Subject: Parcel drone for an unattended ground station

We are equipping a clinic group's site with an automatic ground station and need an electric multirotor drone to fly from it. Plan for 50 a year. The price must stay under €14,000 each, battery included.

The drone carries 5 kg over 10 km on one charge. The load is always the station's own box, 330 mm wide, 345 mm long and 260 mm high. The station raises it from below, and nobody touches it. Without payload the drone should weigh 11 kg. The supply is 44.4 V nominal, and loaded hover may draw 2,900 W.

The station's cabin takes 1,700 mm across, 1,550 mm fore and aft, and 650 mm in height. Its grippers close on the undercarriage's outer faces, which must be 466 mm apart. On each side a charging plug enters a recess 80 by 24 mm, with a 40 mm contact plate between two guide pockets. The contacts' centres lie 25 mm above the ground. The charger gives 50.4 V and 10 A.

It flies over people's heads. If one motor stops, it must still hold its height with the box aboard. A touchdown at 4 g with the box must bend nothing. It works outdoors from -10 to 40 °C and in showers, and shows lights to front and rear. A person standing beside it must be able to stop all motors with one push.

Our attendant also swaps batteries by hand, without tools, and needs to reach the cargo mechanism for service without taking the shell apart.

You will build it in your own works. We understand that you have machining, sheet metal, printing, moulding, casting, composites and electronics, either in house or with regular suppliers.

## Design

**What the brief asks of the structure**

The masses I expect are shell 2.0, frame 2.2, drives 2.2, undercarriage and hooks 1.1, electronics 0.5 and battery 4.6 kg: 12.6 kg. With the box that is 17.6 kg, or 173 N. I size everything for this weight, not for the 11 kg asked.

**Rotors that fit the cabin and survive a failure**

1. Six motors in three stacked pairs, two pairs in front and one behind.
   - Four single rotors cannot hold height and attitude after one stops.
   - Six single rotors, three a side beside the hull, need 2 × 543 + 533 = 1,619 mm of length. The cabin gives 1,550.
   - Four stacked pairs add two drives of 0.32 kg each and a fourth arm.
2. Propellers are 533 mm. Front pods at x = ±500 mm leave about 20 mm between disc and hull. The tail pod stands at y = -594.
3. I expect 66 N from one motor alone and 106 N from a pair. Full thrust is 318 N, 1.8 times the weight. A pod's even share is 58 N, so one motor can carry it, but only for a short time. That holds while the centre of gravity stays within about 60 mm of the legs' middle.
4. Torque follows thrust, so in hover a motor needs about 2.2 × 29 / 53 = 1.2 N m, against 1.3 rated and 2.2 peak. With the centre of gravity 60 mm off, the fullest pod asks 2.2 × 33 / 53 = 1.4 N m, which larger motors must cover. Propellers sit directly on the bells, and two ball bearings carry each shaft.

**Getting a box in from below**

5. The box hangs on four hooks, two a side. Belly flaps would be 165 mm wide, but the box's floor lies only about 71 mm above the ground, so they could not swing.
6. The toes hold the box some 54 mm inboard of the hook shaft: 24.5 N × 54 mm = 1.3 N m a side. The 1.2 mm rail alone would twist. A closed 20 × 10 × 1 mm tube inside it has a torsion constant of about 2,090 mm⁴, against 29 for a 50 × 1.2 strip.
7. One servo a side turns both hooks through a crank and link. When shut, its arm stands past dead centre against a stop, so the box's weight does not rest on the gears. The link carries 130 N. Opening under load starts at 130 N × 6.2 mm = 0.8 N m; the servo gives 1.0 rated and 3.2 at stall.
8. Side doors give access to this mechanism. Each hangs on two pins and is locked by a sprung bolt.

**A frame that carries thrust past the box**

9. Two 1.2 mm decks, 42 mm apart, are joined by 6 mm lattice girders above the bay. The arms are 25 × 1 mm tubes in slit clamps. At full thrust a front tube takes 106 N × 383 mm = 40.6 N m, or 93 MPa on 435 mm³. Its pod rises about 7 mm.
10. The fairings therefore ride on the tubes, with 0.8 mm to the hull.
11. The frame is aluminium 6061-T6. Carbon laminate would be lighter. Aluminium sheet is cheaper, is cut on the laser, and takes threads and pressed nuts directly. The price decides, and mass pays for it.
12. Legs are 20 mm square tube with 1 mm wall. At 4 g each takes 173 N, 56 mm off its axis: 9.7 N m, or about 30 MPa at the access holes.

**Energy within 650 mm of height**

13. Twelve 20 Ah cells in series give 44.4 V and 888 Wh. They stand 92 mm high; on end, at 200 mm, they would bring the drone to 665 mm.
14. The pack drops into corner guides and onto a blind-mate socket. A sprung bolt holds it, and a knob under the handle frees it.
15. Six motors at 40 A draw 240 A. The cells give 300 A for 30 s; plug, socket and battery manager are rated for 250 A.

**A shell for fifty a year**

16. The shell is nylon powder printed in sections and painted. Fifteen large shapes at an assumed €20,000 a mould would add €6,000 to each of the first year's fifty drones. Printing asks for 1 to 1.2 mm skins, bonding flanges, pegs in slots, and 1.6 mm at the doors' front and top edges, because long pieces stray by 0.3%.

**Making**

- Decks, girders and brackets: laser-cut aluminium, most of them then drilled or tapped in jigs. Rails: laser-cut, with edges chamfered on the mill.
- Arm tubes, legs, skids and root angles: sawn stock, jig-drilled.
- Clamps, tail hub and hooks: milled; propeller caps, contacts and light rings: turned.
- Hook shafts: aluminium 7075, ground and anodised black, in plastic bushes.
- Bay front panel and rear panel: laser-cut phenolic laminate.
- Bought: motors, propellers, controllers, servos, cells, battery manager, connectors, sensors, cameras, receivers and switches.

**Cables and stopping**

- Phase leads run beside the arm tubes. Hook and sensor leads follow rails and legs, and charging leads run inside the legs.
- Front speed controllers are bolted under aluminium plates in the arms' tops, which cool them.
- A 30 mm mushroom button in the chin opens two contacts, which feed the enable line of all six controllers.

**Assembly and service**

1. Screw girders and bulkheads to the lower deck; fit power board and tail controllers.
2. Lay on the finished tail fork, then the main deck with its avionics, the battery dock and the loose root clamps.
3. Bond and screw on the shoulders; peg on the tub.
4. Push each side's undercarriage, with its hooks, up into the main deck and screw it from inside the bay. Add the nose.
5. Slide in each arm, pin it and tighten its clamps. The pins fix arm length and thrust direction.
6. Hang doors and nose cover, then fit propellers and battery. Bond the rear saddle with the seated pack as gauge; fit the rear cover.

Screws in metal get medium threadlocker. The power board lifts out through the dock's floor once the pack, the fuse cover, and the board's leads and screws are off.

**Check against the brief**

- 5 kg box: fits in width, with 2 mm a side between the torque tubes, and in length, but misses in height. At dead centre the toes lift its top to 335.2 mm, and the deck's screw heads hang down to 335.0, so the hook shafts must sit lower. Loading to be tested.
- 10 km: to be tested. 80% of 888 Wh at 2,900 W lasts 14.7 minutes, which needs 11.3 m/s.
- 11 kg: missed, at an estimated 12.6 kg before the larger motors are added. A carbon frame would save at most 2.2 × (1 - 1.6 / 2.7) = 0.9 kg, so I ask the buyer: what weight is acceptable?
- 44.4 V: met. 2,900 W: to be tested. Ideal hover power is about 1,770 W, so the drives must reach 61% overall. If full thrust draws 240 A, hover takes 10,656 × (173 / 318)^1.5 = 4,300 W, so the new drives must be chosen from measured curves.
- Cabin: met, at 1,533 × 1,392 × 557 mm over discs and handle, against 1,700 × 1,550 × 650.
- Charging recess: met, at 80 × 24 mm and 25 mm. Grippers: met only on the bare skids, at 466 mm. The charging housings stand out 9 mm further over the middle 140 mm, which makes 484 mm, so the grippers must close beside them; I ask the buyer whether they can. The charger suits the cells, at 12 × 4.2 = 50.4 V, but the inlet diodes' drop must be worked out. Its 10 A is split over two inlets, each fused at 10 A.
- One motor stopped: missed with these motors, to be tested with larger ones; 66 N against 58 N is a thin margin, and the motor left alone then gives about 1.9 N m, above its rated 1.3, so the drone must land soon. The drives need larger motors with more thrust, rated above 1.9 N m for the most loaded pod at the new weight, and larger pods, since these leave the bells only 2 mm. What they add in mass and hover power, and their current against the speed controllers and the 250 A of plug, socket and battery manager, must be worked out.
- 4 g touchdown: to be tested. I estimate 150 MPa in the rail, against a yield of 240.
- Showers and temperature: to be tested. Boards are varnished; pods and battery dock drain. The cells' current and charging at -10 °C must be checked against their data.
- Lights front and rear: met, with a lamp in each pod.
- One-push stop: missed. One push opens the circuit, but the hand must pass between the front propellers, whose discs are 467 mm apart, and reach under the chin. A radio stop button at each landing place, outside the discs, must cut the same enable line, but only of a drone standing there; range and loss of link must be tested.
- Service access: met, through the side doors. Battery by hand: no tools, as the knob's 6 mm frees a 3.5 mm catch, but fingers have only 20 mm above the knob. The handle's height and the plug's pull must be tried.
- €14,000 and 50 a year: not costed; parts and hours must be priced before release. No part needs a mould.

Weak spots still open: a door swings through the lower propellers' height, so it may be opened only with the blades parked, and an open door blocks arming; its bolt must also lock while the drone is armed. The motor bells run 2 mm from the pods' upper rims, which the larger pods must widen. At full thrust an arm fairing's upper edge may touch the hull, so the 0.8 mm gap must grow. One servo works each side, so a single failure can leave the box held on that side; I ask the buyer whether the station can then support it until the attendant comes. Arming is therefore blocked until both hook sensors report shut; otherwise the drone could take off with the box hanging by one side. If a sensor still reports shut after the command to open, arming stays blocked until the attendant has freed that side, because the other side could close again and both would report shut.

The model that follows doesn't have the radio stop, the larger motors or their pods, the lower hook shafts, the door lock or the wider fairing gap yet. I release it only with these in it, and the questions of weight, grippers and support for a held box answered.

design.py (build123d, millimetres) builds the pieces and their assembly, and ends with product, the parts list, where each made piece names the folder of its shop programs. Part 1 of 5:

FILE: design.py
"""Y6 parcel drone: x to its right, y toward its nose, z up from the skids."""
import math
from functools import cache

from build123d import *


# ---- Rotor layout
POD_X, POD_Y, POD_Z, TAIL_Y = 500, 265, 402, -594
SWEEP = 17  # of the front arms from x, and of the fork's spars from y
ARM_L = POD_X / math.cos(math.radians(SWEEP))
ARM_Y = POD_Y - POD_X * math.tan(math.radians(SWEEP))  # where both arm axes cross the centre line
PARKED = {"right upper": -67, "right lower": -67, "left upper": 61, "left lower": 57, "tail upper": 0, "tail lower": 0}

# ---- Frame
SPAR_D, SPAR_WALL, SPAR_FIT = 25, 1, 0.2
SPAR_PIN = (2.5, 30)  # through a clamp and its spar: sets the arm's length and the motors' tilt
CLAMP_H, CLAMP_T, CLAMP_BOLT, CLAMP_SLIT, CLAMP_NOTCH, CLAMP_FOOT, CLAMP_CHAMFER = 21, 7, 16.5, 2, (12, 5), 4, 0.4  # CLAMP_H: half its height and width
BOLT_R = CLAMP_BOLT * math.sqrt(2)  # the four bolts of a pod
DECK_T, BRIDGE = 1.2, [(56, 103, 5), (43, 147, 5)]
DECK_Z = POD_Z - CLAMP_H  # top of the main deck
TAIL_Z = DECK_Z - DECK_T - CLAMP_H
FLOOR_Z = TAIL_Z - CLAMP_H  # top of the lower deck
FRONT_SPAR, FRONT_CLAMPS = (36, ARM_L + 22), (45, 140)  # along the arm from the centre line
TAIL_SPAR, TAIL_CLAMPS = (-13, 389), (301, 382)  # along the spar from the tail pod's bolt
GIRDER_X, GIRDER_T, GIRDER_H, CHORD, POST = 154, 6, 2 * CLAMP_H, 3.5, 8
BULKHEAD_Y = (-170, 125)
DOCK_Y, GIRDER_TAB = (-112, 5), 14  # where the battery's dock stands on the girders; width of the tabs that reach down the legs
GIRDER_POSTS, REAR_POSTS, FRONT_POSTS = (BULKHEAD_Y[0], *DOCK_Y, BULKHEAD_Y[1], 168), (-100, 0, 100), (-130, -52, 52, 130)
CLAMP_SEAT, CABLE_WINDOW, END_WINDOW = 38, (143, 163), (177, 194, -7)  # where the front bulkhead is solid under the inner clamps; the girder's last windows
LEG_PLAY, LEG_RING = (0.3, 0.5), 4.5  # the main deck closes round each leg's top: its play across and along, and how far it reaches past the leg
ANCHOR, ANCHOR_PITCH = (30, 3, 46), 32  # angles that tie the outer clamps to the girders
WEB_HALF, WEB_POSTS = 36, (-31, 31)  # shear webs between the tail clamps
DECK_X, DECK_TAIL, DECK_NOSE = 160, (133, -321), (104, 324)
MAIN_WINDOWS = [(-84, 84, -312, -262), (21, 104, -253, -180), (-146, 146, -162, -126), (-146, 146, -104, -3), (-94, 94, -114, 7), (-146, 146, 19, 100), (-116, 116, 150, 188),
                (-28, 28, 90, 116), (58, 122, 90, 116), (-28, 28, 134, 160), (58, 116, 134, 160), (-24, 24, 205, 280), (44, 94, 238, 262)]
CARGO_WINDOW = (44, 94, 225, 302)  # on the right only
REAR_TIE, FRONT_TIE = (-117, -98), (-9, 10)  # the lower deck's cross strips, which carry the power board from girder to girder
FLOOR_NOTCH_R = 5  # inner corners of the lower deck's notches
FLOOR_WINDOWS = [(-84, 84, -312, -258), (-28, 28, -250, -180), (68, 106, -250, -180), (-146, 146, -162, REAR_TIE[0]), (-50, 50, -94, -12), (66, 146, REAR_TIE[1], FRONT_TIE[0]),
                 (-146, 146, FRONT_TIE[1], 117), (-140, 140, 133, 188)]
M2_CLEAR, M3_CLEAR, M3_CSK, M4_CLEAR = 2.4, 3.4, 6.8, 4.5
CLINCH_D, LEG_NUT_D, STUD_D, INSERT = 4.2, 5.4, 3, (4, 5)  # holes for M3 and M4 clinch nuts, M3 clinch studs and M3 inserts
TAP_DEPTH, DRILL_DEPTH, END_DEEPER = 8, 10.5, 4
PILOT_22, PILOT_29 = 1.7, 2.3  # for the thread-forming screws
GLUE_FIT = 0.2  # a printed hole is so much wider than what is bonded into it
SPAR_BORE, HUB_WALL, HUB_REACH, HUB_BOSS, HUB_CHAMFER = SPAR_D + 0.1, 2, 16, 8, 0.5
HUB_WINDOW = (20, 6)  # between the sockets: diameter, and how far ahead of the pod's axis

# ---- Motor and propeller
PLATE_W, PLATE_T, PLATE_BORE, MOTOR_PCD = 44, 3, 16, 32
MOTOR_Z = CLAMP_H + PLATE_T  # from the pod's middle to a motor's base
BELL_D, BELL_TOP, PROP_SEAT, STATOR_D, SPOKE_TURN = 87, 38, 41, 81, 22.5
MOTOR_BEARINGS = (3, 23)
PROP_R, PROP_T, PROP_HUB, PROP_PCD, PROP_PILOT = 266.5, 5, 38, 20, 4
BLADE = [(17, 31, 4.4, 0, 0), (34, 32, 4.3, 5, 0), (54, 36, 4, 11, 1), (80, 44, 3.6, 15, 4), (110, 48, 3.2, 14, 5), (145, 45, 2.8, 11, 3), (180, 40, 2.4, 9, 2),
         (212, 35, 2.1, 8, 1),
         (242, 31, 1.8, 7, 0), (256, 25, 1.5, 6.5, 0), (264, 15, 1.2, 6, 0), (PROP_R, 6, 1, 6, 0)]  # radius, chord, thickness, pitch angle, sweep back
CAP_D, CAP_T, CAP_BORE, CAP_CHAMFER = 37, 2.5, 4.2, 0.8
SENSOR_BOARD, SENSOR_HOLES = (21, 29, 1.0), ((7, 11), (-7, -11))

# ---- Shell; printed nylon, in sections that fit the printer
WALL, LEDGE, FLANGE = 1.2, 2.6, 7  # depth of the skin, of the covers' seats and of the bonding flanges
SEAM, BOND, SEAT, FLEX_GAP, WELL_GAP = 0.4, 0.1, 6, 0.8, 0.8  # FLEX_GAP: between the hull and the fairings, which ride on their spars
DOOR_GAP, COVER_GAP, CHIN_GAP = 1.6, 0.8, 0.8  # long sintered pieces stray by 0.3 %
FAIRING_WALL = 1  # skin of arms and fork
BELT, SKIRT_Z, DOOR_TOP, TOP = 368, 85, 345, 523
DOOR_REAR, DOOR_FRONT, REAR_WALL = -198, 171, -206
SPLIT_REAR, SPLIT_NOSE, CHIN_Y, FORK_Y, SADDLE_X, JAMB_Z, POST_X, POST_Y = -42, 320, 251, -330, 112, 184, 186, -210  # seams between the sections
# Pegs that locate the sections across their seams; those of nose and tub, whose two sides lie far apart, run in slots along x
PEG, PEG_FIT, PEG_TRAVEL, PEG_LUG = (2.5, 3), 1, 1.5, 12
REAR_PEGS, NOSE_PEGS, TUB_PEGS = ((208.9, 360), (177.1, 465)), ((182, 355), (182, 430)), ((177, -240), (148.5, -310))
NOSE_KEY = (3, 4, 0.3)  # centres the nose in a notch of the main deck: width, reach and play
# Waterlines of the hull: height, y of the stern, then half-breadths (x, y) from stern to bow
WATERLINES = [
    (379, -391, (62, -386), (113, -363), (146, -324), (182, -240), (207, -100), (216, 0), (219, 110), (213, 240), (191, 315), (135, 415)),
    (394, -373, (59, -369), (108, -350), (141, -313), (178, -234), (205, -100), (215, 0), (219, 110), (213, 240), (191, 315), (135, 415)),
    (411, -335, (55, -331), (99, -316), (132, -285), (169, -217), (199, -97), (212, 0), (218, 110), (213, 240), (191, 315), (135, 415)),
    (438, -284, (48, -280), (88, -264), (121, -240), (157, -189), (188, -88), (206, 4), (215, 110), (212, 240), (191, 315), (135, 415)),
    (472, -218, (40, -213), (75, -197), (106, -175), (138, -135), (170, -62), (193, 14), (210, 114), (211, 240), (190, 315), (135, 415)),
    (500, -156, (35, -151), (66, -136), (95, -114), (123, -86), (154, -32), (180, 28), (203, 120), (209, 240), (190, 315), (135, 415)),
    (530, -85, (30, -80), (57, -66), (83, -47), (108, -25), (135, 8), (162, 50), (192, 130), (206, 240), (189, 315), (135, 415)),
]
LEVELS = [175, 215, 255, 290, 320, 345, 364, 378, 387, 395, 403, 412, 424, 439, 455, 472, 491, 510, 530]
DECK_LINE = [(-130, 521), (130, 496), (395, 458)]  # (y, z) on an arc
CHIN = [(36, SKIRT_Z), (356, 313)]
NOSE_LEAN, NOSE_R, CHIN_R, EDGE_R, SPINE_R = 15, 30, 18, 7, 4
CHIN_NOTCH, NOTCH_PLAN = [(375, 312), (303, 309), (262, 242), (375, 242)], [(106, 255), (76, 380)]
BAY_X = 178
# Spine: y, half-width at the top level, and how far its flank leans out for each mm down
SPINE = [(-368, 28, 0.2), (-282, 64, 0.2), (-208, 95, 0.2), (-156, 116, 0.2), (-120, 126, 0.22), (-80, 128, 0.27), (0, 128, 0.36), (80, 127, 0.4), (150, 125, 0.4),
         (190, 113, 0.4), (220, 82, 0.4), (248, 45, 0.33), (275, 24, 0.25), (305, 16, 0.18), (349, 13, 0.13)]
SPINE_REAR = [(-350, 386), (-308, 428), (-272, 460), (-205, 500), (-156, 518), (-124, TOP)]
SPINE_FRONT = [(40, TOP), (150, 514), (250, 496), (349, 464)]
# Covers: right half of the outline, with corner radii
NOSE_COVER = [(143, 58, 2), (161, 140, 200), (161, 272, 30), (110, 353, 3)]
FLAP, FLAP_PROUD, FLAP_RIDGE, FLAP_Z = (20, 374), 0.5, (3, 1.2), 456.5  # half its width, and its front edge; FLAP_Z: the floor that it slides on
# The flap is the slider of a sprung bolt, which holds the nose cover's leading edge by a staple
COVER_BOLT, COVER_BOLT_Z, FLAP_TENON, COVER_SPRING_Y = (337.5, 365), 447.3, (354.5, 358.5), 360
STAPLE_Y, STAPLE_BAR, STAPLE_PLAY, COVER_RIB = (338, 341.4), 3, (2, 0.5), (104, 9)  # STAPLE_PLAY: beside and under the bolt; the rib behind the leading edge: half its length, and its depth
# Tongues hook the nose cover's rear edge and the rear cover's front edge under the saddles: x, y of root and tip, z of the upper face
NOSE_TONGUE, REAR_TONGUE, TONGUE, TONGUE_PLAY = (90, 75, 52, 518.4), (70, -173, -150, 512), (20, 2.2), (1.5, 0.4)
COVER_POST, COVER_POST_D, COVER_SLOT = (28, -304), 8, 6  # the rear cover is screwed to the main deck from below, through slots of this length
REAR_COVER, COVER_FOOT = [(58, -412, 1), (160, -200, 22), (131, -156, 2)], (58, 382)  # its foot is this narrow up to this height, between the fork's legs
NOSE_MAGNETS, REAR_MAGNETS = [(148, 160, 486), (148, 255, 473)], [(143, -199, 435), (87, -322, 403)]  # where each pair meets
COVER_MAGNET, LUG_R, LUG_T, FINGER_NOTCH = (8, 3), 5.5, 4.5, (20, 12)
SHELVES, SHELF_X, SHELF_W, SHELF_SCREW_X, NOSE_PROPS = (-214, -62, -20, 90, 206), 150, 14, 167, (-33, 33)  # pads on the main deck; all but the last are screwed
SHELF_HOLE, SHELF_WASHER, DECK_EAR = 3.6, (6, 2.7, 0.5), 10  # the holes let a shoulder shift by 0.7 each way
COLLAR_T, COLLAR_DEPTH, WELL_DRAIN = 1.4, 19, 4  # round the battery's well
WINDOW = [(81, -73), (159, -73), (149, 0), (69, 0)]  # on the nose face, from the windows' upper edge
WINDOW_Z, WINDOW_T = 398, 3
PANE, PANE_T, CAMERA_AT = [(99, -38), (147, -38), (143, -8), (93, -8)], 1.5, (120, -22)
LOUVRES, LOUVRE_W = (-47, -53, -59, -65), 2.4
CHIN_EYES = ((-51, 326), (51, 326))  # landing camera and rangefinder
EYE_D, EYE_SCREWS, EYE_Z, EYE_SEAT, EYE_FLANGE = 14, 23, 319, 9, 1.5
# Pods: (radius, height from the pod's middle)
POD_HALF, RING_H, RING_BORE, RING_D, RING_SPIGOT = 61, 10, 92, (97, 98.6), (96.2, 3)
BARREL = [(48.5, -POD_HALF), (51, 8), (46.5, POD_HALF)]
BEZEL, LENS, POD_SLOT, BEZEL_BACK, LENS_BACK = (68, 30), (54, 20), (65, 27), 42.5, 48
LAMP_BOARD, LAMP_HOLES = (58, 21, 1.6), 47
RING_STRIP = (92.4, 95.6, 4)  # a side-emitting lamp strip that stands on the light ring: inside, outside and height
# Front arms: x, y of the rear and front creases, bevel, z of top and bottom
ARM_ROOT, ARM_TIP, ARM_PITCH = (200, 102, 240, 14, 442, 383), (500, 228, 302, 11, 423, 379), 3
ARM_FLARE = [(204, 13), (213, 7), (219, 3.2), (225, 1), (234, 0)]  # x, and how far the root swells there
ARM_RIBS, ARM_SCREW_SEAT = (255, 462), 15  # along the spar; a screw from below locates the outer rib on it
ARM_WAY = (135, 214, 388, 426)  # the spar's and cables' way through the hull: y and z
TOP_PLATE, TOP_PLATE_T = [(245, 147, 3), (417, 213, 14), (417, 261, 14), (245, 217, 3)], 1.2
PLATE_STUDS, PLATE_LUG, NUT_ACCESS = ((262, 160), (360, 197), (358, 240)), (9, 2.2), 9  # flush studs; their nuts are reached through the arm's underside
VENTS, VENT_PITCH, VENT_W, VENT_FRONT, VENT_REAR = 8, 5.6, 2.2, 282, 314
FORK_TOP, KNEE, FORK_END = 379, (-320, 317), (TAIL_Y, 338)
FORK_OUTER, FORK_INNER = (142, 46), (84, 6)  # at the hull and at the pod
FORK_RIBS = (70, 190)  # along the spars
TRANSOM_FOOT, SCOOP, SCOOP_R, SCOOP_RIM = (-214, 235), [(132, -340, 0), (151, -300, 200), (174, -240, 200), (182, -208, 0)], 5, 3
TUB_RIBS, TUB_EARS, EAR, EAR_SLOT = (SKIRT_Z, 150, 216), (100, 284), (2, 12), (5.8, 3.2)  # ears that are screwed to the rear legs
BOLT_ACCESS = 8  # holes under the tail's outer bolts and the rear cover's screws
HATCH, HATCH_CORNER, HATCH_DEPTH, HATCH_T = (196, 241, 306), 9, 5, 1  # HATCH: width, bottom, top
EXHAUST = (19, 9, 16, 4)  # count, pitch and size of the air slots behind the fork
# A mushroom stop in a trough of the chin, 5 proud and with 17 for the fingers on each side; the power button lies beside it
ESTOP_AT, ESTOP_TROUGH, ESTOP_PANEL, ESTOP_HOLE = (0, 328, 332.5), (64, 44), 2, 16.2
ESTOP_HEAD, ESTOP_RISE, ESTOP_TRAVEL, ESTOP_BUSH, ESTOP_DEEP, ESTOP_TABS = (30, 14), 27, 4, (16, 9.5), 34, (8.8, 13.4)
BUTTON_AT, BUTTON_HOLE, BUTTON_BUSH, BUTTON_TRAVEL, BUTTON_DEEP, BUTTON_TABS, BUTTON_PANEL = (-76, 322), 12.2, (12, 12), 1.5, 23, 5, 2
# Side doors
DOOR_PANEL_X, DOOR_PANEL_Y = 196, 178
HINGE, HINGE_Z, KNUCKLE_R, KNUCKLE_H, HINGE_PIN, DOOR_SWING = (194, DOOR_REAR), (172, 282), 3, 12, (2, 26), 188  # an open door lies back against the tub
CATCH_X, CATCH_Y, CATCH_Z, MAGNET = 209, 161, (215, 320), (6, 3)
DOOR_RIBS, DOOR_RIB_DEPTH = (203, 292), 15
# A sprung bolt in the shoulder locks each door; its tab is reached through the bay's mouth, and a sensor reports the door shut
LATCH_X, LATCH_Z, LATCH_BAR, LATCH_ENDS, LATCH_RAMP, LATCH_TAB = 208.5, 268, 8, (165.5, 204), 6, (191, 4)
LATCH_PLAY = (0.75, 2.5, 2)  # of the bolt in the door's staple, along x, y and z
KEEPER_T, KEEPER_SCREWS, DOOR_SENSOR = 1.2, ((178, 275.5), (214, 260.5)), (209.5, 163, 284)

# ---- Landing gear
TUBE, TUBE_WALL, TUBE_R, SPIGOT = 20, 1, 2, 17.7
LEG_X, LEG_Y, SKID_X, FOOT_TOP, FOOT_SPIGOT = 167, 188, 223, 44, 40
LEG_SCREWS, LEG_ACCESS, LEG_TOP, SKID_HOLE = (304, 320), 8.5, DECK_Z + 2, (14, -38)  # both screws lie under the lower deck, open to the bay
FOOT_RAMP, FOOT_WALL = 2, 2  # the ramp leads the parcel in past the bay panel's edge
BLOCK_X, BLOCK_BASE, BLOCK_TOP, BLOCK_H, BLOCK_RECESS = (207, 242), 70, 58, 42, (80, 24, 7.5)
CONTACT_PLATE, BLOCK_SEAM = (40, 3), (236, 1.2, 0.4, 30)  # the plate between the two pockets: width and depth; the seam at each end: x, width, depth and height
BLOCK_WALL, CONTACT_SEAT = 1.2, 4
CONTACT_Z, POWER_CONTACTS, SIGNAL_CONTACTS = 25, (-15, 15), (-6, 0, 6)
POWER_CONTACT, SIGNAL_CONTACT, CONTACT_CHAMFER = (7, 4, 2, 9), (3.5, 2, 2, 8), 0.4  # head, shank, head's and shank's length
PANEL_X, PANEL_Z, PANEL_T = 166, (71, 260), 0.8

# ---- Cargo hooks
RAIL_T, RAIL_Y, RAIL_Z, RAIL_SCREWS = 1.2, 194, (38, 88), (53, 74)
RAIL_BREAK = 0.25  # both edges of a rail's outline are broken so far, for the hands that load the bay
# A tube, bonded and riveted inside each rail, takes the twist of the parcel to the legs; wedges lead the box past it
BEAM, BEAM_Y, BEAM_Z, BEAM_ROW, BEAM_ACCESS = (10, 20, 1), 176.5, 91, 5, 6.5  # BEAM_ROW: its screws and rivets lie so far above or below its middle
RIVET, RIVET_HOLE, RIVET_Y, RAIL_END = (3.2, 6.7, 4.6), 3.3, 170, (158, 184, 103)  # body, head and set end; the rail's raised ends: from and to y, and their height
WEDGE, WEDGE_Y = (6, 30), 164
RAIL_X = LEG_X + TUBE / 2 + RAIL_T  # its outer face
HOOK_AXIS, HOOK_Y, HOOK_W, HOOK_HUB = (186, 76), (-140, 113), 20, 6.5
HOOK = [(-6.5, 6.5, 6.4), (-6.5, -6.5, 6.4), (2, -6.5, 3.2), (9, -14, 3.2), (9, -46, 3.2), (4, -51, 1.5), (4, -57, 1.5), (19, -57, 1.5), (19, -53, 1.5), (15, -52, 3.2),
        (15, -2, 3.2), (19, -1, 1.5), (19, 3, 1.5), (2, 6.5, 8)]  # from the shaft, hanging open, with corner radii
CHEEK_T, CHEEK_Z, CHEEK_X, CHEEK_SCREWS = 6, (42, 84), 194, (49, 63)
SHAFT_D, SHAFT_PLAY, SHAFT_CHAMFER, BUSH_D, BUSH_PRESS, CROSS_PIN, SLEEVE = 6, 0.04, 0.5, 8, 0.04, (2, 12), (12, 6.4, 10)
CRANK_R, CRANK_ANGLE, CRANK_T, HORN_R, HORN_END, LINK_L, LINK_T = 18, 50, 5, 16, 4.5, 32.8, 5
PIVOT, THRUST_WASHER, JOURNAL_L = (4, 6, 3), (9, 4.3, 0.8), 15  # shoulder, its length and the head; link and washer leave 0.2 of end play
SERVO_AXIS, SERVO_Y, SERVO_HOLES, EAR_T, HORN_FACE, HORN_T = (192.5, 112), -11, (-14.65, 34.85), 2.5, 16.6, 4.6  # a standard 40 x 20 servo, its ears at SERVO_Y
MOUNT_Z, MOUNT_X, MOUNT_SCREWS = (69, 160), 203, (BEAM_Z - BEAM_ROW, 155)
STOP_L, STOP_Z, SENSOR_L, SENSOR_GAP, SENSOR_HOLE, SENSOR_NUT, HOLDER_SCREWS = 8, SERVO_AXIS[1] - HORN_R, 24, 0.8, 5.4, 2.5, (BEAM_Z - BEAM_ROW, 120)

# ---- Battery
LID, LID_Y, LID_TOP = (236, 141), -53.5, 524.5
LID_Z, LID_SKIN, LID_FLANGE, GASKET_T, GASKET_ROOM = 509.8, 1.6, 6, 3, 2  # the lid is a cap; its gasket seals the case, and the well against the dock's rim
CASE, CASE_WALL, PAD_T = (228, 133), 1.2, 3
CASE_FLANGE, CASE_RIBS = (2.6, 3), (-55, 0, 55)  # the long walls' top flange, width and height, and their ribs
SKIRT_H, SKIRT_TAPER, SKIRT_RIB_X, SKIRT_GAP = 14, 4.5, 94, (92, 12)  # the pack stands on its skirt, which leads it in and guards its plug
DOCK_WALL, DOCK_PLAY, DOCK_H, GUIDE_W, STRUT_W = 1.2, 0.5, 10, 12, 6
DOCK_SCREW_X, DOCK_PADS, DOCK_DRAINS = 138, (208, 114), (170, 5)
DOCK_OPENING, DOCK_KERB, FUSE_COVER, FUSE_COVER_SCREWS = (144, 110), 2, (160, 114, 0.5), (152, 70)  # the power board is reached, and lifts out, through the dock's floor
CASE_Z, RIM_Z = DECK_Z + DOCK_WALL + PAD_T, LID_Z - GASKET_ROOM
CASE_FLOOR = CASE_Z + SKIRT_H
CELL, TAB_H, CELL_PITCH = (200, 9.5, 92), 8, 10.5  # each cell keeps its place under its tabs, and has room to swell by 10 %
COMB_REACH, COMB_BANDS, COMB_FINGER, COMB_EAR, COMB_SCREWS = 6, (10, 14), 0.8, (8, 3), 82  # the holders at the cells' ends: COMB_BANDS are the heights of their two combs
PLUG_X, PLUG, PLUG_SCREWS, PLUG_FLANGE = 106, (8, 50, 13.2), 66, 2
SOCKET, SOCKET_Z, SOCKET_PLAY, SOCKET_END_GAP, SOCKET_SCREWS, SOCKET_SEAT, SOCKET_FLOAT = (12, 56), (364, 395.5), 0.5, 2.5, 80, 375, 1.3  # it floats on two grommets
GROMMET, WIDE_WASHER = (12, 8, 5, 1.8, 1.5), (12, 4.3, 1)  # flange, groove, bore, flange's and panel's thickness
STACK_SCREWS = 214
LID_SCREWS, LID_SINK = (108.5, 61), 2.6
HANDLE_X, HANDLE_W, HANDLE_H, HANDLE_T, HANDLE_POST, HANDLE_Y = 103, 33, 32.5, 4.5, 38, -50.5
HANDLE_DIMPLES, DIMPLE = 124, (2.5, 0.6)
GAUGE, GAUGE_T, GAUGE_Y, GAUGE_PITCH, GAUGE_DOT = (80, 13), 2, -6, 15, (4, 0.6)
GAUGE_BOARD, GAUGE_HOLES, GAUGE_POST_Z = (104, 20, 1.6), 95, 515
KNOB, KNOB_Y, KNOB_TOP = (19, 6), -58, 532
BOLT_W, BOLT_T, BOLT_PLAY, BOLT_CATCH, BOLT_RAMP, LATCH_TRAVEL, KNOB_TENON = 12, 7.5, 0.25, 3.5, 4.5, 6, (8, 5)
LATCH_SPRING, SPRING_Y = (5, 0.5, 17, 22), -44  # outside, wire, fitted and free length

# ---- Electronics
POWER_BOARD, POWER_Y, POWER_HOLES, STANDOFF_H = (132, 104, 2.0), LID_Y, (118, 94), 6
OUTLETS, INLET_Y, XT60_X, XT60_Z, XT60_PLUG = [POWER_Y + y for y in (28, 9, -10)], POWER_Y - 29, 68, 4.2, 13  # XT60 sockets along each side edge
XT60_PINS = (15, 7.2, 2.7)  # behind the mouth, pitch and hole
TERMINAL, TERMINAL_X, POLE_PITCH, TERMINAL_PINS = (13, 8, 2.5, 10), -4, 22, (5, 2.54, 1.5)  # the battery's two M5 terminals: width, height, foot and boss; pins in a row, their pitch and hole
LUG, LUG_BARREL, LUG_WASHER = (12, 2, 24), (7.5, 11), (10, 5.3, 1)  # the palm's width and thickness, and the length from the screw
GUARD, GUARD_Y = (106, 88, 0.5), POWER_Y + 0.5  # closes the lower deck under the power board
CARGO_BOARD, CARGO_AT, CARGO_HOLES = (50, 106, 1.6), (74, 263.5), (41, 97)
TRAY, TRAY_Y, DAMPERS, DAMPER_H = (80, 76, 1.2), 243, (66, 62), 10
ESC, ESC_SCREWS, ESC_FOOT, FRONT_ESCS, TAIL_ESC = (58, 30, 11), 48, 3, ((295, 198), (372, 222)), (48, -222)
RECEIVER, RADIO, CONTROLLER, COMPUTER, MODULE_TAP = (44, 36, 12), (56, 30, 12), (68, 48, 16), (65, 30, 12), 6.5
RECEIVERS, RADIO_AT, COMPUTER_AT, ANTENNA_Y, MODULE_SCREWS = ((-74, 228), (-74, 272)), (0, 305), (-66, 306), (134, -212), 30


# ================================================================ Helpers
ON_FLOOR = (Align.CENTER, Align.CENTER, Align.MIN)
HANGING = (Align.CENTER, Align.CENTER, Align.MAX)


def inset(points, by):
    """An anticlockwise polygon with every side moved inward; corner radii, where given, go with it."""
    out = []
    for a, b, c in zip(points[-1:] + points, points, points[1:] + points[:1]):
        u, v = (Vector(b[:2]) - Vector(a[:2])).normalized(), (Vector(c[:2]) - Vector(b[:2])).normalized()
        n = Vector(-u.Y - v.Y, u.X + v.X) / (1 + u.dot(v))
        out.append((b[0] + n.X * by, b[1] + n.Y * by, *(r and max(r - by, 1) for r in b[2:])))
    return out


def both_sides(half):
    """A symmetric anticlockwise outline from its +x half, given from rear to front."""
    return half + [(-p[0], *p[1:]) for p in half[::-1]]


def sunk(points, by):
    """An open row of points, moved to its right-hand side."""
    ways = [(Vector(points[min(k + 1, len(points) - 1)]) - Vector(points[max(k - 1, 0)])).normalized() for k in range(len(points))]
    return [(p[0] + t.Y * by, p[1] - t.X * by) for p, t in zip(points, ways)]


def grid(dx, dy, x=0, y=0):
    return [(x + i * dx / 2, y + j * dy / 2) for i in (-1, 1) for j in (-1, 1)]


def row(pitch, x=0, y=0):
    return [(x + k * pitch / 2, y) for k in (1, -1)]


def outline(points, radius=0):
    """A polygon; a corner's third number is its radius."""
    with BuildSketch(mode=Mode.PRIVATE) as sketch:
        Polygon(*[p[:2] for p in points], align=None)
        for p in points:
            if r := (p[2] if len(p) > 2 else radius):
                fillet(sketch.vertices().sort_by_distance((p[0], p[1], 0))[0], r)
    return sketch.sketch.face()


def prism(points, z0, z1, plane=Plane.XY, radius=0):
    return Solid.extrude(plane.offset(z0) * outline(points, radius), plane.z_dir * (z1 - z0))


def block(x0, x1, y0, y1, z0, z1):
    return Solid.make_box(x1 - x0, y1 - y0, z1 - z0, Plane((x0, y0, z0)))


def rod(d, start, way, length):
    return Solid.make_cylinder(d / 2, length, Plane(start, z_dir=way))


def oval(size, centre, along, way, length):
    """A slot or a long boss; size: its overall length and its width."""
    with BuildSketch(Plane(centre, along, way), mode=Mode.PRIVATE) as sketch:
        SlotOverall(*size)
    return Solid.extrude(sketch.sketch.face(), Vector(way) * length)


def cut(shape, *tools):
    """The shape less the tools, which may overlap each other."""
    with BuildPart(mode=Mode.PRIVATE) as rest:
        add(shape)
        for tool in tools:
            add(tool, mode=Mode.SUBTRACT)
    return rest.part


def mirrored(shape):
    with BuildPart() as other:
        add(shape.mirror(Plane.YZ))
    return other.part


def deck_height(y):
    """Height of the fore deck."""
    return sum(z * math.prod((y - v) / (u - v) for v, _ in DECK_LINE if v != u) for u, z in DECK_LINE)


def chin_height(y):
    (y0, z0), (y1, z1) = CHIN
    return z0 + (y - y0) * (z1 - z0) / (y1 - y0)


def nose_at(z):
    return CHIN[1][0] + (z - CHIN[1][1]) * math.tan(math.radians(NOSE_LEAN)), z


def arm_row(x):
    t = (x - ARM_ROOT[0]) / (ARM_TIP[0] - ARM_ROOT[0])
    return [a + (b - a) * t for a, b in zip(ARM_ROOT, ARM_TIP)][1:]


def arm_top(x, y):
    rear, front, _, top, _ = arm_row(x)
    return Vector(x, y, top - (y - (rear + front) / 2) * math.tan(math.radians(ARM_PITCH)))


# Local frames: x runs outward along a front spar, and forward along a tail spar
SPARS = {1: Pos(0, ARM_Y, POD_Z) * Rot(0, 0, SWEEP), -1: Pos(0, ARM_Y, POD_Z) * Rot(0, 0, 180 - SWEEP)}
TAIL_SPARS = {s: Pos(s * BOLT_R, TAIL_Y, TAIL_Z) * Rot(0, 0, 90 - s * SWEEP) for s in (1, -1)}
NOSE_FACE = Plane((0, *nose_at(WINDOW_Z)), (1, 0, 0), Vector(0, -1, 0).rotate(Axis.X, -NOSE_LEAN))  # its z points into the hull
ARM_TOP = Plane(arm_top(0, 0), arm_top(1, 0) - arm_top(0, 0), (arm_top(1, 0) - arm_top(0, 0)).cross(arm_top(0, 1) - arm_top(0, 0)))
LENS_AT = {"right": Pos(POD_X, POD_Y, POD_Z), "left": Pos(-POD_X, POD_Y, POD_Z), "tail": Pos(0, TAIL_Y, TAIL_Z) * Rot(0, 0, 180)}  # a lens looks along y


# ================================================================ Skin: outer bodies, or the same a wall's thickness further in
def waterline(z):
    """The hull's half-breadths at any height, on cubics through the table; plumb below its first row."""
    rows, zs = [[Vector(0, r[1]), *map(Vector, r[2:])] for r in WATERLINES], [r[0] for r in WATERLINES]
    if z <= zs[0]:
        return rows[0]
    last = len(zs) - 1
    k = min(sum(z > h for h in zs), last) - 1
    h = zs[k + 1] - zs[k]
    t = (z - zs[k]) / h

    def rate(i, j):
        return (rows[min(i + 1, last)][j] - rows[i - 1][j]) / (zs[min(i + 1, last)] - zs[i - 1]) if i else Vector()

    return [a * ((1 + 2 * t) * (1 - t) ** 2) + rate(k, j) * (h * t * (1 - t) ** 2) + b * (t * t * (3 - 2 * t)) + rate(k + 1, j) * (h * t * t * (t - 1))
            for j, (a, b) in enumerate(zip(rows[k], rows[k + 1]))]


def hull_section(z, wall):
    plan, points, above = ([Vector(-p.X, p.Y) for p in half[:0:-1]] + half for half in map(waterline, (BELT, z, z + 0.1)))
    knots = [sum((b - a).length for a, b in zip(plan[:k], plan[1:k + 1])) for k in range(len(plan))]
    inward = [Vector(-t.Y, t.X) for t in map(Edge.make_spline(points, parameters=knots).tangent_at, points)]
    ring = [p + n * wall * math.hypot(1, (q - p).dot(n) / 0.1) + Vector(0, 0, z) for p, q, n in zip(points, above, inward)]
    return Face(Wire([Edge.make_spline(ring, parameters=knots), Edge.make_line(ring[-1], ring[0])]))


def plumb_hull(wall, z0, z1):
    """The hull's outline below the belt, from z0 to z1."""
    return Solid.extrude(hull_section(z0, wall), (0, 0, z1 - z0))


def side_profile(wall):
    """Deck, nose face and chin, drawn across the whole width."""
    aft, keel, chin, brow, top = inset([(-450, chin_height(0)), (0, chin_height(0)), CHIN[1], nose_at(DECK_LINE[2][1]), (-450, DECK_LINE[2][1])], wall)
    deck = [(y, z - wall) for y, z in DECK_LINE]
    with BuildPart(mode=Mode.PRIVATE) as side:
        with BuildSketch(Plane.YZ) as profile:
            with BuildLine():
                Polyline(deck[0], (aft[0], deck[0][1]), aft, keel, chin, brow)
                ThreePointArc(brow, deck[1], deck[0])
            make_face()
            fillet(profile.vertices().sort_by_distance(brow)[0], NOSE_R - wall)
            fillet(profile.vertices().sort_by_distance(chin)[0], CHIN_R - wall)
        extrude(amount=300, both=True)
    return side.part


@cache
def fuselage(wall):
    """The hull without its spine."""
    with BuildPart(mode=Mode.PRIVATE) as body:
        loft([hull_section(z, wall) for z in LEVELS])
        add(side_profile(wall), mode=Mode.INTERSECT)
        if wall < FLANGE:
            flank = body.faces().filter_by(GeomType.BSPLINE).sort_by(SortBy.AREA)[-1]
            fillet([e for e in flank.edges() if e.bounding_box().max.Z > LEVELS[0] + 1], EDGE_R - wall)
    return body.part


def spine(wall):
    """The raised back that carries battery lid and covers."""
    rear, front = sunk(SPINE_REAR, wall), sunk(SPINE_FRONT, wall)
    rear[-1], front[0] = (SPINE_REAR[-1][0], TOP - wall), (SPINE_FRONT[0][0], TOP - wall)
    with BuildPart(mode=Mode.PRIVATE) as back:
        for z in (370, TOP + 2):
            half = sunk([(y, w + lean * (TOP - z)) for y, w, lean in SPINE], wall * 1.07)
            with BuildSketch(Plane.XY.offset(z)):
                with BuildLine():
                    for s in (1, -1):
                        add(Edge.make_spline([Vector(s * x, y) for y, x in half], parameters=[row[0] for row in SPINE]))
                    for y, x in (half[0], half[-1]):
                        Line((x, y), (-x, y))
                make_face()
        loft(ruled=True)
        with BuildSketch(Plane.YZ):
            with BuildLine():
                Spline(*rear, tangents=((0.68, 0.73), (1, 0)))
                Line(rear[-1], front[0])
                Spline(*front, tangents=((1, 0), (1, -0.33)))
                Polyline(front[-1], (front[-1][0] - wall - 1, 440), (-100, 440), (-320, 374), rear[0])  # buried in the hull
            make_face()
        extrude(amount=200, both=True, mode=Mode.INTERSECT)
        if wall < SPINE_R:
            fillet([e for flank in back.faces().filter_by(GeomType.BSPLINE) for e in flank.edges() if e.center().Z > 455 and e.length > 100], SPINE_R - wall)
    return back.part


@cache
def hull(wall):
    return fuselage(wall) + spine(wall)


def barrel(wall, turn=0):
    """A pod; its room is open at both ends."""
    side = [(r - wall, z) for r, z in BARREL]
    top, low = [(side[k][0], s * (POD_HALF + 1)) for k, s in ((2, 1), (0, -1))] if wall > 0 else (side[2], side[0])
    with BuildPart(mode=Mode.PRIVATE) as pod:
        with BuildSketch(Plane.XZ):
            with BuildLine():
                ThreePointArc(*side)
                Polyline(*dict.fromkeys([side[2], top, (0, top[1]), (0, low[1]), low, side[0]]))
            make_face()
        revolve(axis=Axis.Z)
    return pod.part.rotate(Axis.Z, turn)


def pod_roots(limb):
    """The edges where a limb runs into its pod."""
    return limb.faces().filter_by(lambda f: f.geom_type in (GeomType.REVOLUTION, GeomType.TORUS)).sort_by(SortBy.AREA)[-1].edges().filter_by(GeomType.BSPLINE)


def arm_section(x, swell):
    """The front arm's six-sided section in the plane at x, its nose a little down."""
    rear, front, bevel, top, low = arm_row(x)
    half, crease, tilt = (front - rear) / 2, (top + low) / 2 - 1, math.tan(math.radians(ARM_PITCH))
    corners = [(half, crease), (half - bevel, top), (bevel - half, top), (-half, crease), (bevel - half, low), (half - bevel, low)]
    return Plane.YZ.offset(x) * outline(inset([(rear + half + y, z - y * tilt * (z != low)) for y, z in corners], -swell), 5 + swell)


@cache
def arm_body(wall):
    """The right arm with its pod."""
    with BuildPart(mode=Mode.PRIVATE) as arm:
        if wall:
            loft([arm_section(x, -wall * 1.05) for x in (ARM_ROOT[0] - 5, POD_X)])
        else:
            loft([arm_section(x, 0) for x in (ARM_FLARE[-1][0], POD_X)])
            loft([arm_section(*row) for row in ARM_FLARE])
        add(LENS_AT["right"] * barrel(wall, SWEEP))
        if not wall:
            fillet(pod_roots(arm), EDGE_R)
    return arm.part


def fork_section(y, wall):
    """One leg of the fork in the plane at y: upright flanks, bevelled above and below."""
    t = (y - FORK_Y) / (TAIL_Y - FORK_Y)
    outer, inner = (a + (b - a) * t for a, b in (FORK_OUTER, FORK_INNER))
    low = KNEE[1] + (FORK_END[1] - KNEE[1]) * (y - KNEE[0]) / (FORK_END[0] - KNEE[0])
    corners = [(inner, low), (outer - 4, low), (outer, low + 8), (outer, BELT + 1), (outer - 7, FORK_TOP), (inner, FORK_TOP)]
    return Plane.XZ.offset(-y) * outline(inset(corners, wall * 1.05), 4 - wall)


@cache
def fork_body(wall):
    """Both legs, the crotch between them and the tail pod."""
    front = FORK_Y - FLEX_GAP + (1 if wall else 0)
    with BuildPart(mode=Mode.PRIVATE) as fork:
        loft([fork_section(y, wall) for y in (front, TAIL_Y)])
        mirror(about=Plane.YZ)
        add(LENS_AT["tail"] * barrel(wall, 45))
        if not wall:
            fillet(pod_roots(fork), EDGE_R)
        add(plumb_hull(wall, KNEE[1] + 7 + wall, BELT - FLEX_GAP - wall) & block(-100, 100, -420, front, 0, TOP))
    return fork.part


def hatch(by):
    """The rear panel's outline, moved inward."""
    half, low, high = HATCH[0] / 2, *HATCH[1:]
    return inset(both_sides([(half - HATCH_CORNER, low), (half, low + HATCH_CORNER), (half, high)]), by)


def tub_body(wall):
    """The lower hull from the doors' hinges aft: rear wall, transom and the scoop in it."""
    past = 9 if wall else 0
    side = [(REAR_WALL, SKIRT_Z - past), (-150, SKIRT_Z - past), (-150, 400), (-345, 400), (-345, KNEE[1] + 2), KNEE, TRANSOM_FOOT, (REAR_WALL, TRANSOM_FOOT[1] - 14)]
    with BuildPart(mode=Mode.PRIVATE) as tub:
        add(plumb_hull(wall, 60, BELT + past))
        add(prism(inset([(*p, 8 * (p in (KNEE, TRANSOM_FOOT))) for p in side], wall), -300, 300, Plane.YZ), mode=Mode.INTERSECT)
        with BuildPart(mode=Mode.SUBTRACT) as scoop:
            add(prism(inset(both_sides(SCOOP), -wall), TRANSOM_FOOT[1] + 4 - wall, KNEE[1] - 2 + wall))
            fillet(scoop.edges().filter_by(lambda e: abs(e.center().X) > 100 and abs(e.tangent_at().Z) < 0.01), SCOOP_R + wall)
        transom = tub.faces().filter_by(GeomType.PLANE).filter_by(lambda f: f.inner_wires())[0]
        fillet(transom.inner_wires()[0].edges(), SCOOP_RIM - wall)
        add(prism(hatch(-wall), -SCOOP[-1][1] - HATCH_DEPTH - wall, 1 - SCOOP[-1][1], Plane.XZ), mode=Mode.SUBTRACT)
    return tub.part


def door_body(wall):
    """The right door: the hull's side down to the chin line."""
    side = inset([(-230, 60), (1, 60), (CHIN_Y, chin_height(CHIN_Y)), (CHIN_Y, 360), (-230, 360)], wall)
    with BuildPart(mode=Mode.PRIVATE) as door:
        add(plumb_hull(wall, 50, BELT) & block(BAY_X - 20 + wall, 300, -300, 300, 0, TOP))
        add(prism(side, 0, 300, Plane.YZ), mode=Mode.INTERSECT)
        if wall < FLANGE:
            fillet(door.edges().filter_by(lambda e: e.center().X > DOOR_PANEL_X and abs(e.center().Z - chin_height(e.center().Y)) < 3 and e.length > 200), EDGE_R - wall)
        add(block(BAY_X - 10 + wall, DOOR_PANEL_X - wall, -20, DOOR_PANEL_Y + 20, 70, 220))
    return door.part


# ================================================================ Shell pieces
def cover_zone(points, by, z0=300):
    return prism(inset(both_sides(points), by), z0, 600)


def nose_cover_zone(by):
    return cover_zone(NOSE_COVER, by, 445)


def section(x0, x1, y0, y1, z0, z1=600):
    """A box between seams, as a function of how far its sides are moved inward."""
    return lambda by: block(x0 + by, x1 - by, y0 + by, y1 - by, z0 + by, z1 - by)


def rear_cover_zone(by, z0=300):
    x, z = COVER_FOOT
    return cut(cover_zone(REAR_COVER, by, z0), *[block(*sorted((s * (x - by), s * 300)), -430, FORK_Y, 0, z + by) for s in (1, -1)])


def hull_shell(zone, ribs, cover, lugs=()):
    """A section of the hull with a bonding flange at each seam, the given ribs, a sunk seat for its cover, and lugs that reach into the opening."""
    ribs, sink = [*ribs, *lugs], (-0.05, 0.1, -0.1) if cover is rear_cover_zone else (0, 0, -0.15)
    with BuildPart(mode=Mode.PRIVATE) as shell:
        add(hull(0) & zone(0))
        add(cut(hull(WALL) & zone(WALL), *ribs, cover(-SEAT)), mode=Mode.SUBTRACT)
        add(cut(hull(LEDGE) & zone(WALL), *ribs), mode=Mode.SUBTRACT)
        add(cut(hull(FLANGE) & zone(-1), *ribs), mode=Mode.SUBTRACT)
        add(cut(cover(SEAT), *lugs), mode=Mode.SUBTRACT)
        add(cut(cover(-COVER_GAP), Pos(*sink) * hull(WALL)), mode=Mode.SUBTRACT)
    return shell.part


def well(by, z0, z1):
    """The battery lid's outline, grown."""
    return prism(grid(LID[0] + 2 * by, LID[1] + 2 * by, 0, LID_Y)[::2] + grid(LID[0] + 2 * by, LID[1] + 2 * by, 0, LID_Y)[::-2], z0, z1, radius=4 + by)


def collar():
    """It is bonded round the dock's rim, which so places the well."""
    return well(WELL_GAP + COLLAR_T, TOP - COLLAR_DEPTH, 600)


def pegs(places, way, fit=0):
    """Pegs that stand on a seam's flange, or the holes for them."""
    return [rod(PEG[0] + fit, Vector(place) - Vector(way) / 2, way, PEG[1] + 0.5 + fit) for place in places]


def peg_slots(places, way):
    return [oval((PEG[0] + 2 * PEG_TRAVEL, PEG[0] + PEG_FIT), Vector(place) - Vector(way) / 2, (1, 0, 0), way, PEG[1] + 1) for place in places]


def peg_lugs(places, way):
    """They widen a seam's flange round its pegs or slots; way points from the seam into the section."""
    return [rod(PEG_LUG, Vector(place) - Vector(way), way, 1 + WALL) for place in places]


def across(tongue, y0, y1, z0, z1, play=0):
    """A block as wide as each tongue of a pair, grown by the play."""
    half = TONGUE[0] / 2 + play
    return [block(x - half, x + half, *sorted((y0, y1)), z0, z1) for x in (tongue[0], -tongue[0])]


def tongue_pads(tongue):
    """Flats under a saddle's seat, on which the tips of a cover's tongues bear."""
    (_, root, tip, face), (beside, above) = tongue, TONGUE_PLAY
    way = math.copysign(1, tip - root)
    return across(tongue, tip - 7 * way, tip + 2 * way, face + above, 600, beside)


def magnet_pockets(places, way):
    return [rod(COVER_MAGNET[0] + GLUE_FIT, place, (0, 0, way), COVER_MAGNET[1]) for place in places]


def shelves(y0, y1):
    """Pads that lie on the main deck, each with a web up the hull's side."""
    levels = [y for y in SHELVES if y0 < y < y1]
    pads = [block(SHELF_X, 300, y - SHELF_W / 2, y + SHELF_W / 2, DECK_Z, DECK_Z + 1.6) for y in levels]
    webs = [prism([(SHELF_X, DECK_Z + 1), (300, DECK_Z + 1), (300, DECK_Z + 70), (SHELF_X, DECK_Z + 3)], -y - 0.6, -y + 0.6, Plane.XZ) for y in levels]
    return pads + webs + shelf_rods(6.5, y0, y1, 8)


def shelf_rods(d, y0, y1, high=6.5):
    return [rod(d, (SHELF_SCREW_X, y, DECK_Z), (0, 0, 1), high) for y in SHELVES[:-1] if y0 < y < y1]


rear_saddle_zone = section(BOND - SADDLE_X, SADDLE_X - BOND, REAR_COVER[-1][1] - 2 * SEAT, LID_Y, 450)

@cache
def make_right_rear_shoulder():
    flange = block(0, 300, -420, DOOR_REAR + WALL, 0, BELT + WALL) - plumb_hull(FLANGE + 1, 300, 400)
    lugs = [block(x - LUG_R, 300, y - LUG_R, y + LUG_R, z - LUG_T, z) for x, y, z in REAR_MAGNETS]
    tub_pegs = [(x, y, BELT) for x, y in TUB_PEGS]
    with BuildPart() as shoulder:
        add(hull_shell(lambda by: section(0, 300, -420, SPLIT_REAR - BOND, DOOR_TOP)(by) - rear_saddle_zone(-BOND - by),
                       [collar(), flange, *shelves(FORK_Y, SPLIT_REAR), *peg_lugs(tub_pegs, (0, 0, 1))], rear_cover_zone, lugs))
        add(block(-1, 300, -430, DOOR_REAR, 0, BELT), mode=Mode.SUBTRACT)  # sits on the tub
        add(well(WELL_GAP, 450, 600), mode=Mode.SUBTRACT)
        add(magnet_pockets(REAR_MAGNETS, -1) + shelf_rods(PILOT_22, FORK_Y, SPLIT_REAR), mode=Mode.SUBTRACT)
        add(peg_slots(tub_pegs, (0, 0, 1)), mode=Mode.SUBTRACT)
        add(pegs([(x, SPLIT_REAR - BOND, z) for x, z in REAR_PEGS], (0, 1, 0)))
        add(TAIL_SPARS[1] * rod(SPAR_D + 2, (100, 0, 0), (1, 0, 0), 200), mode=Mode.SUBTRACT)
    return shoulder.part


def make_left_rear_shoulder():
    return mirrored(make_right_rear_shoulder())


def make_rear_saddle():
    rear, half, top = LID_Y - LID[1] / 2, BOLT_W / 2 + 1.2, BOLT_Z + BOLT_T + 0.9
    with BuildPart() as saddle:  # behind the battery's well; the bolt catches in its pocket, through which the gutter round the lid drains
        add(hull_shell(rear_saddle_zone, [collar(), block(-half - 5, half + 5, rear - 9, LID_Y, RIM_Z - 2, 600), *tongue_pads(REAR_TONGUE)], rear_cover_zone))
        add(well(WELL_GAP, 450, 600), mode=Mode.SUBTRACT)
        add(block(-half, half, rear - 7, LID_Y, RIM_Z, top), mode=Mode.SUBTRACT)
        add(rod(WELL_DRAIN, (0, rear - 4.8, RIM_Z), (0, 0, -1), 3), mode=Mode.SUBTRACT)
    return saddle.part


LATCH_FACE, SPRING_X = LATCH_X - LATCH_BAR / 2 - BOLT_PLAY, LATCH_X - 1.2  # where the door bolt's keeper lies; the axis of its spring


def chin_zone(gap):
    """The nose reaches back here, between the shoulders."""
    return section(gap - BAY_X, BAY_X - gap, CHIN_Y, 420, 100, DOOR_TOP)


@cache
def make_right_front_shoulder():
    edge = NOSE_COVER[1][0] - SEAT
    lugs = [prism([(x - LUG_R, z - LUG_T), (edge + 3, z - LUG_T), (edge + 3, 600), (edge - 0.5, 600), (edge - 0.5, z), (x - LUG_R, z)], -y - LUG_R, LUG_R - y, Plane.XZ)
            for x, y, z in NOSE_MAGNETS]
    doorway = [block(0, 300, SPLIT_REAR - 9, DOOR_FRONT + WALL, 0, DOOR_TOP + WALL) - plumb_hull(FLANGE + 1, 100, 400)]
    nose_pegs = [(x, SPLIT_NOSE - BOND, z) for x, z in NOSE_PEGS]
    with BuildPart() as shoulder:
        add(hull_shell(lambda by: section(SADDLE_X, 300, SPLIT_REAR, SPLIT_NOSE - BOND, JAMB_Z)(by) - chin_zone(BOND)(-BOND - by),
                       [collar(), *doorway, *shelves(SPLIT_REAR, SPLIT_NOSE), *peg_lugs(nose_pegs, (0, -1, 0))], nose_cover_zone, lugs))
        add(block(-1, 300, SPLIT_REAR - 9, DOOR_FRONT, 0, DOOR_TOP), mode=Mode.SUBTRACT)
        add(block(-1, BAY_X, 0, CHIN_Y + 1, 0, 300), mode=Mode.SUBTRACT)  # mouth of the cargo bay
        add(well(WELL_GAP, 450, 600), mode=Mode.SUBTRACT)
        add(block(200, 300, *ARM_WAY), mode=Mode.SUBTRACT)
        add(magnet_pockets(NOSE_MAGNETS, -1) + shelf_rods(PILOT_22, SPLIT_REAR, SPLIT_NOSE), mode=Mode.SUBTRACT)
        add(pegs([(x, SPLIT_REAR, z) for x, z in REAR_PEGS], (0, 1, 0), PEG_FIT), mode=Mode.SUBTRACT)
        add(pegs(nose_pegs, (0, 1, 0)))
        half, tail, seat = LATCH_BAR / 2 + BOLT_PLAY, LATCH_ENDS[1], LATCH_ENDS[1] + LATCH_SPRING[2]
        for body in (block(LATCH_FACE, 230, DOOR_FRONT, seat + 1.5, LATCH_Z - half - WALL, LATCH_Z + half + WALL),
                     *[rod(5.6, (LATCH_FACE, y, z), (1, 0, 0), 20) for y, z in KEEPER_SCREWS]):  # the door bolt's channel
            add(body & plumb_hull(WALL / 2, 100, 400))
        add(block(200, LATCH_X + half, DOOR_FRONT - 1, tail + LATCH_TRAVEL + 1, LATCH_Z - half, LATCH_Z + half), mode=Mode.SUBTRACT)
        add(block(200, SPRING_X + 2.9, tail, seat, LATCH_Z - 2.9, LATCH_Z + 2.9), mode=Mode.SUBTRACT)
        add([rod(PILOT_22, (LATCH_FACE, y, z), (1, 0, 0), 7) for y, z in KEEPER_SCREWS], mode=Mode.SUBTRACT)
        for z in CATCH_Z:  # jambs with the door's magnets
            add(block(CATCH_X - 5, CATCH_X, CATCH_Y - 5, DOOR_FRONT + 3, z - 5, z + 5))
            add(block(CATCH_X - 5, CATCH_X + 5, DOOR_FRONT + 0.5, DOOR_FRONT + 3, z - 5, z + 5))
            add(rod(MAGNET[0] + GLUE_FIT, (CATCH_X, CATCH_Y, z), (-1, 0, 0), MAGNET[1]), mode=Mode.SUBTRACT)
    return shoulder.part


def make_left_front_shoulder():
    return mirrored(make_right_front_shoulder())


def make_saddle():
    with BuildPart() as saddle:  # between the battery's well and the nose cover
        add(hull_shell(section(BOND - SADDLE_X, SADDLE_X - BOND, LID_Y, NOSE_COVER[1][1], 450), [collar(), *tongue_pads(NOSE_TONGUE)], nose_cover_zone))
        add(well(WELL_GAP, 450, 600), mode=Mode.SUBTRACT)
    return saddle.part


def chin_notch(grow):
    return prism(inset(CHIN_NOTCH, -grow), -200, 200, Plane.YZ) & prism(inset(both_sides(NOTCH_PLAN), -grow), 200, 400)


def window_zone(s, by, z0, z1):
    return prism([(s * x, y) for x, y in inset(WINDOW, by)][::s], z0, z1, NOSE_FACE, 1)


def stop_trough(grow, top):
    w, d = (size / 2 + grow for size in ESTOP_TROUGH)
    return prism([(-w, ESTOP_AT[1] - d), (w, ESTOP_AT[1] - d), (w, ESTOP_AT[1] + d), (-w, ESTOP_AT[1] + d)], 300, top, radius=12 + grow)


NOTCH_RISE = (CHIN_NOTCH[0][1] - CHIN_NOTCH[1][1]) / (CHIN_NOTCH[0][0] - CHIN_NOTCH[1][0])
BUTTON_FACE = Plane((*BUTTON_AT, CHIN_NOTCH[1][1] + (BUTTON_AT[1] - CHIN_NOTCH[1][0]) * NOTCH_RISE), (1, 0, 0), (0, NOTCH_RISE, -1))  # on the notch's roof; its z points out
COVER_SPRING_Z = COVER_BOLT_Z + BOLT_T / 2


def make_nose():
    collars = [window_zone(s, -1.5, -1, WINDOW_T + 1.5) for s in (1, -1)]
    pads = [block(x - 15, x + 15, y - 10, y + 10, 300, EYE_Z) for x, y in CHIN_EYES]
    under, end = DECK_Z - DECK_T - BOND, DECK_NOSE[1]
    webs = [block(x - 0.7, x + 0.7, end - 12, 420, 300, under - 1) for x in NOSE_PROPS]
    slots = [(s * x, SPLIT_NOSE, z) for x, z in NOSE_PEGS for s in (1, -1)]
    seat, flap, bolt, tenon = NOSE_COVER[-1][1] - SEAT, FLAP[0] + SEAM, BOLT_W / 2 + BOLT_PLAY, KNOB_TENON[0] / 2 + BOLT_PLAY
    latch = [block(-half - WALL, half + WALL, seat - 1, 400, floor - WALL, 600) for half, floor in ((flap, FLAP_Z), (bolt, COVER_BOLT_Z - BOLT_PLAY))]
    with BuildPart() as nose:
        add(hull_shell(lambda by: section(-300, 300, SPLIT_NOSE, 420, 100)(by) + chin_zone(CHIN_GAP)(by),
                       [chin_notch(WALL), *collars, *pads, *webs, *latch, *peg_lugs(slots, (0, 1, 0)), stop_trough(WALL, ESTOP_AT[2] + ESTOP_PANEL)], nose_cover_zone))
        add(block(-flap, flap, seat + WALL, 400, FLAP_Z, 600), mode=Mode.SUBTRACT)  # with the flap pushed forward, a fingertip gets under the cover's edge
        add(block(-bolt, bolt, seat - 1, COVER_BOLT[1] + LATCH_TRAVEL + 1, COVER_BOLT_Z - BOLT_PLAY, COVER_BOLT_Z + BOLT_T + BOLT_PLAY), mode=Mode.SUBTRACT)
        add(block(-tenon, tenon, FLAP_TENON[0], FLAP_TENON[1] + LATCH_TRAVEL, COVER_SPRING_Z, 600), mode=Mode.SUBTRACT)
        add(rod(LATCH_SPRING[0] + 0.8, (0, COVER_SPRING_Y, COVER_SPRING_Z), (0, 1, 0), LATCH_SPRING[2]), mode=Mode.SUBTRACT)
        add([stop_trough(0, ESTOP_AT[2]), BUTTON_FACE * rod(BUTTON_HOLE, (0, 0, 1), (0, 0, -1), 4)], mode=Mode.SUBTRACT)
        add(rod(ESTOP_HOLE, ESTOP_AT, (0, 0, 1), ESTOP_PANEL), mode=Mode.SUBTRACT)
        add(peg_slots(slots, (0, 1, 0)), mode=Mode.SUBTRACT)
        for x in NOSE_PROPS:  # they hold up the main deck's front edge
            add(block(x - 0.7, x + 0.7, end - 12, end, DOOR_TOP - 5, under - 1))
            add(block(x - 6, x + 6, end - 14, end + 4, under - 2, under))
        wide, reach, _ = NOSE_KEY
        add(block(NOSE_PROPS[1] - wide / 2, NOSE_PROPS[1] + wide / 2, end - reach, end + 4, under, under + 2.5))
        add(chin_notch(0), mode=Mode.SUBTRACT)
        for s in (1, -1):
            add(window_zone(s, -0.15, -3, WINDOW_T), mode=Mode.SUBTRACT)
            add(window_zone(s, 2.5, -3, 12), mode=Mode.SUBTRACT)
        for x, y in CHIN_EYES:
            add(rod(EYE_D + 0.6, (x, y, 300), (0, 0, 1), 30), mode=Mode.SUBTRACT)
            for s in (1, -1):
                add(rod(PILOT_22, (x + s * EYE_SCREWS / 2, y, EYE_Z), (0, 0, -1), 6), mode=Mode.SUBTRACT)
    return nose.part


def lid_shell(zone, magnets, tongue, ribs):
    """A cover: the skin within its outline, with a boss over each of the hull's magnets, a pair of tongues and the given ribs."""
    places, (x, root, tip, face), (wide, thick) = [(s * x, y, z) for x, y, z in magnets for s in (1, -1)], tongue, TONGUE
    way = 1 if tip > root else -1
    blade = [(root, face - thick), (tip - way, face - thick), (tip, face - thick + 0.5), (tip, face - 0.8), (tip - 2 * way, face), (root, face)][::way]
    with BuildPart() as cover:
        add(hull(0) & zone)
        add(cut(hull(WALL), *[rod(2 * LUG_R, place, (0, 0, 1), 30) for place in places], *across(tongue, root, root + 9 * way, face - 1, 600), *ribs), mode=Mode.SUBTRACT)
        add([prism(blade, u - wide / 2, u + wide / 2, Plane.YZ) for u in (x, -x)])
        add(magnet_pockets(places, 1), mode=Mode.SUBTRACT)
    return cover.part


def make_nose_cover():
    (rear, front), (half, deep), eye, bar = STAPLE_Y, COVER_RIB, BOLT_W / 2 + STAPLE_PLAY[0], COVER_BOLT_Z - STAPLE_PLAY[1]
    low, top = bar - STAPLE_BAR, deck_height(front)
    staple = prism([(rear, low), (front - 1.5, low), (front, low + 1.5), (front, 600), (rear, 600)], -eye - STAPLE_BAR, eye + STAPLE_BAR, Plane.YZ)
    with BuildPart() as cover:
        add(lid_shell(nose_cover_zone(0), NOSE_MAGNETS, NOSE_TONGUE, [block(-half, half, front - WALL, front, top - deep, 600), staple & block(-50, 50, 0, 400, top - 5, 600)]))
        add(staple & block(-50, 50, 0, 400, 0, top - 4))
        add(block(-eye, eye, rear - 1, front + 1, bar, bar + BOLT_T + 2), mode=Mode.SUBTRACT)
    return cover.part


def flap_tenon(grow):
    half = KNOB_TENON[0] / 2 + grow
    return block(-half, half, FLAP_TENON[0] - grow, FLAP_TENON[1] + grow, COVER_BOLT_Z + BOLT_T - KNOB_TENON[1] - grow, FLAP_Z + 1)


def make_cover_flap():
    (half, front), (wide, high), low = FLAP, FLAP_RIDGE, FLAP_Z + BOLT_PLAY
    with BuildPart() as flap:  # a fingertip pushes it forward by its ridge
        add(Pos(0, 0, FLAP_PROUD) * side_profile(0) & block(-half, half, NOSE_COVER[-1][1] + COVER_GAP, front, low, 600))
        add(Pos(0, 0, FLAP_PROUD + high) * side_profile(0) & block(-half, half, front - wide, front, low, 600))
        add(flap_tenon(0))
    return flap.part


def make_cover_bolt():
    (nose, tail), low, top = COVER_BOLT, COVER_BOLT_Z, COVER_BOLT_Z + BOLT_T
    with BuildPart() as bolt:  # the cover's staple cams it forward by its ramp
        add(prism([(nose, low), (tail, low), (tail, top), (nose + LATCH_RAMP, top), (nose, low + 0.8)], -BOLT_W / 2, BOLT_W / 2, Plane.YZ))
        add([flap_tenon(GLUE_FIT / 2), rod(LATCH_SPRING[0] + 0.8, (0, COVER_SPRING_Y, COVER_SPRING_Z), (0, 1, 0), 10)], mode=Mode.SUBTRACT)
    return bolt.part


COVER_SCREWS = row(2 * COVER_POST[0], 0, COVER_POST[1])
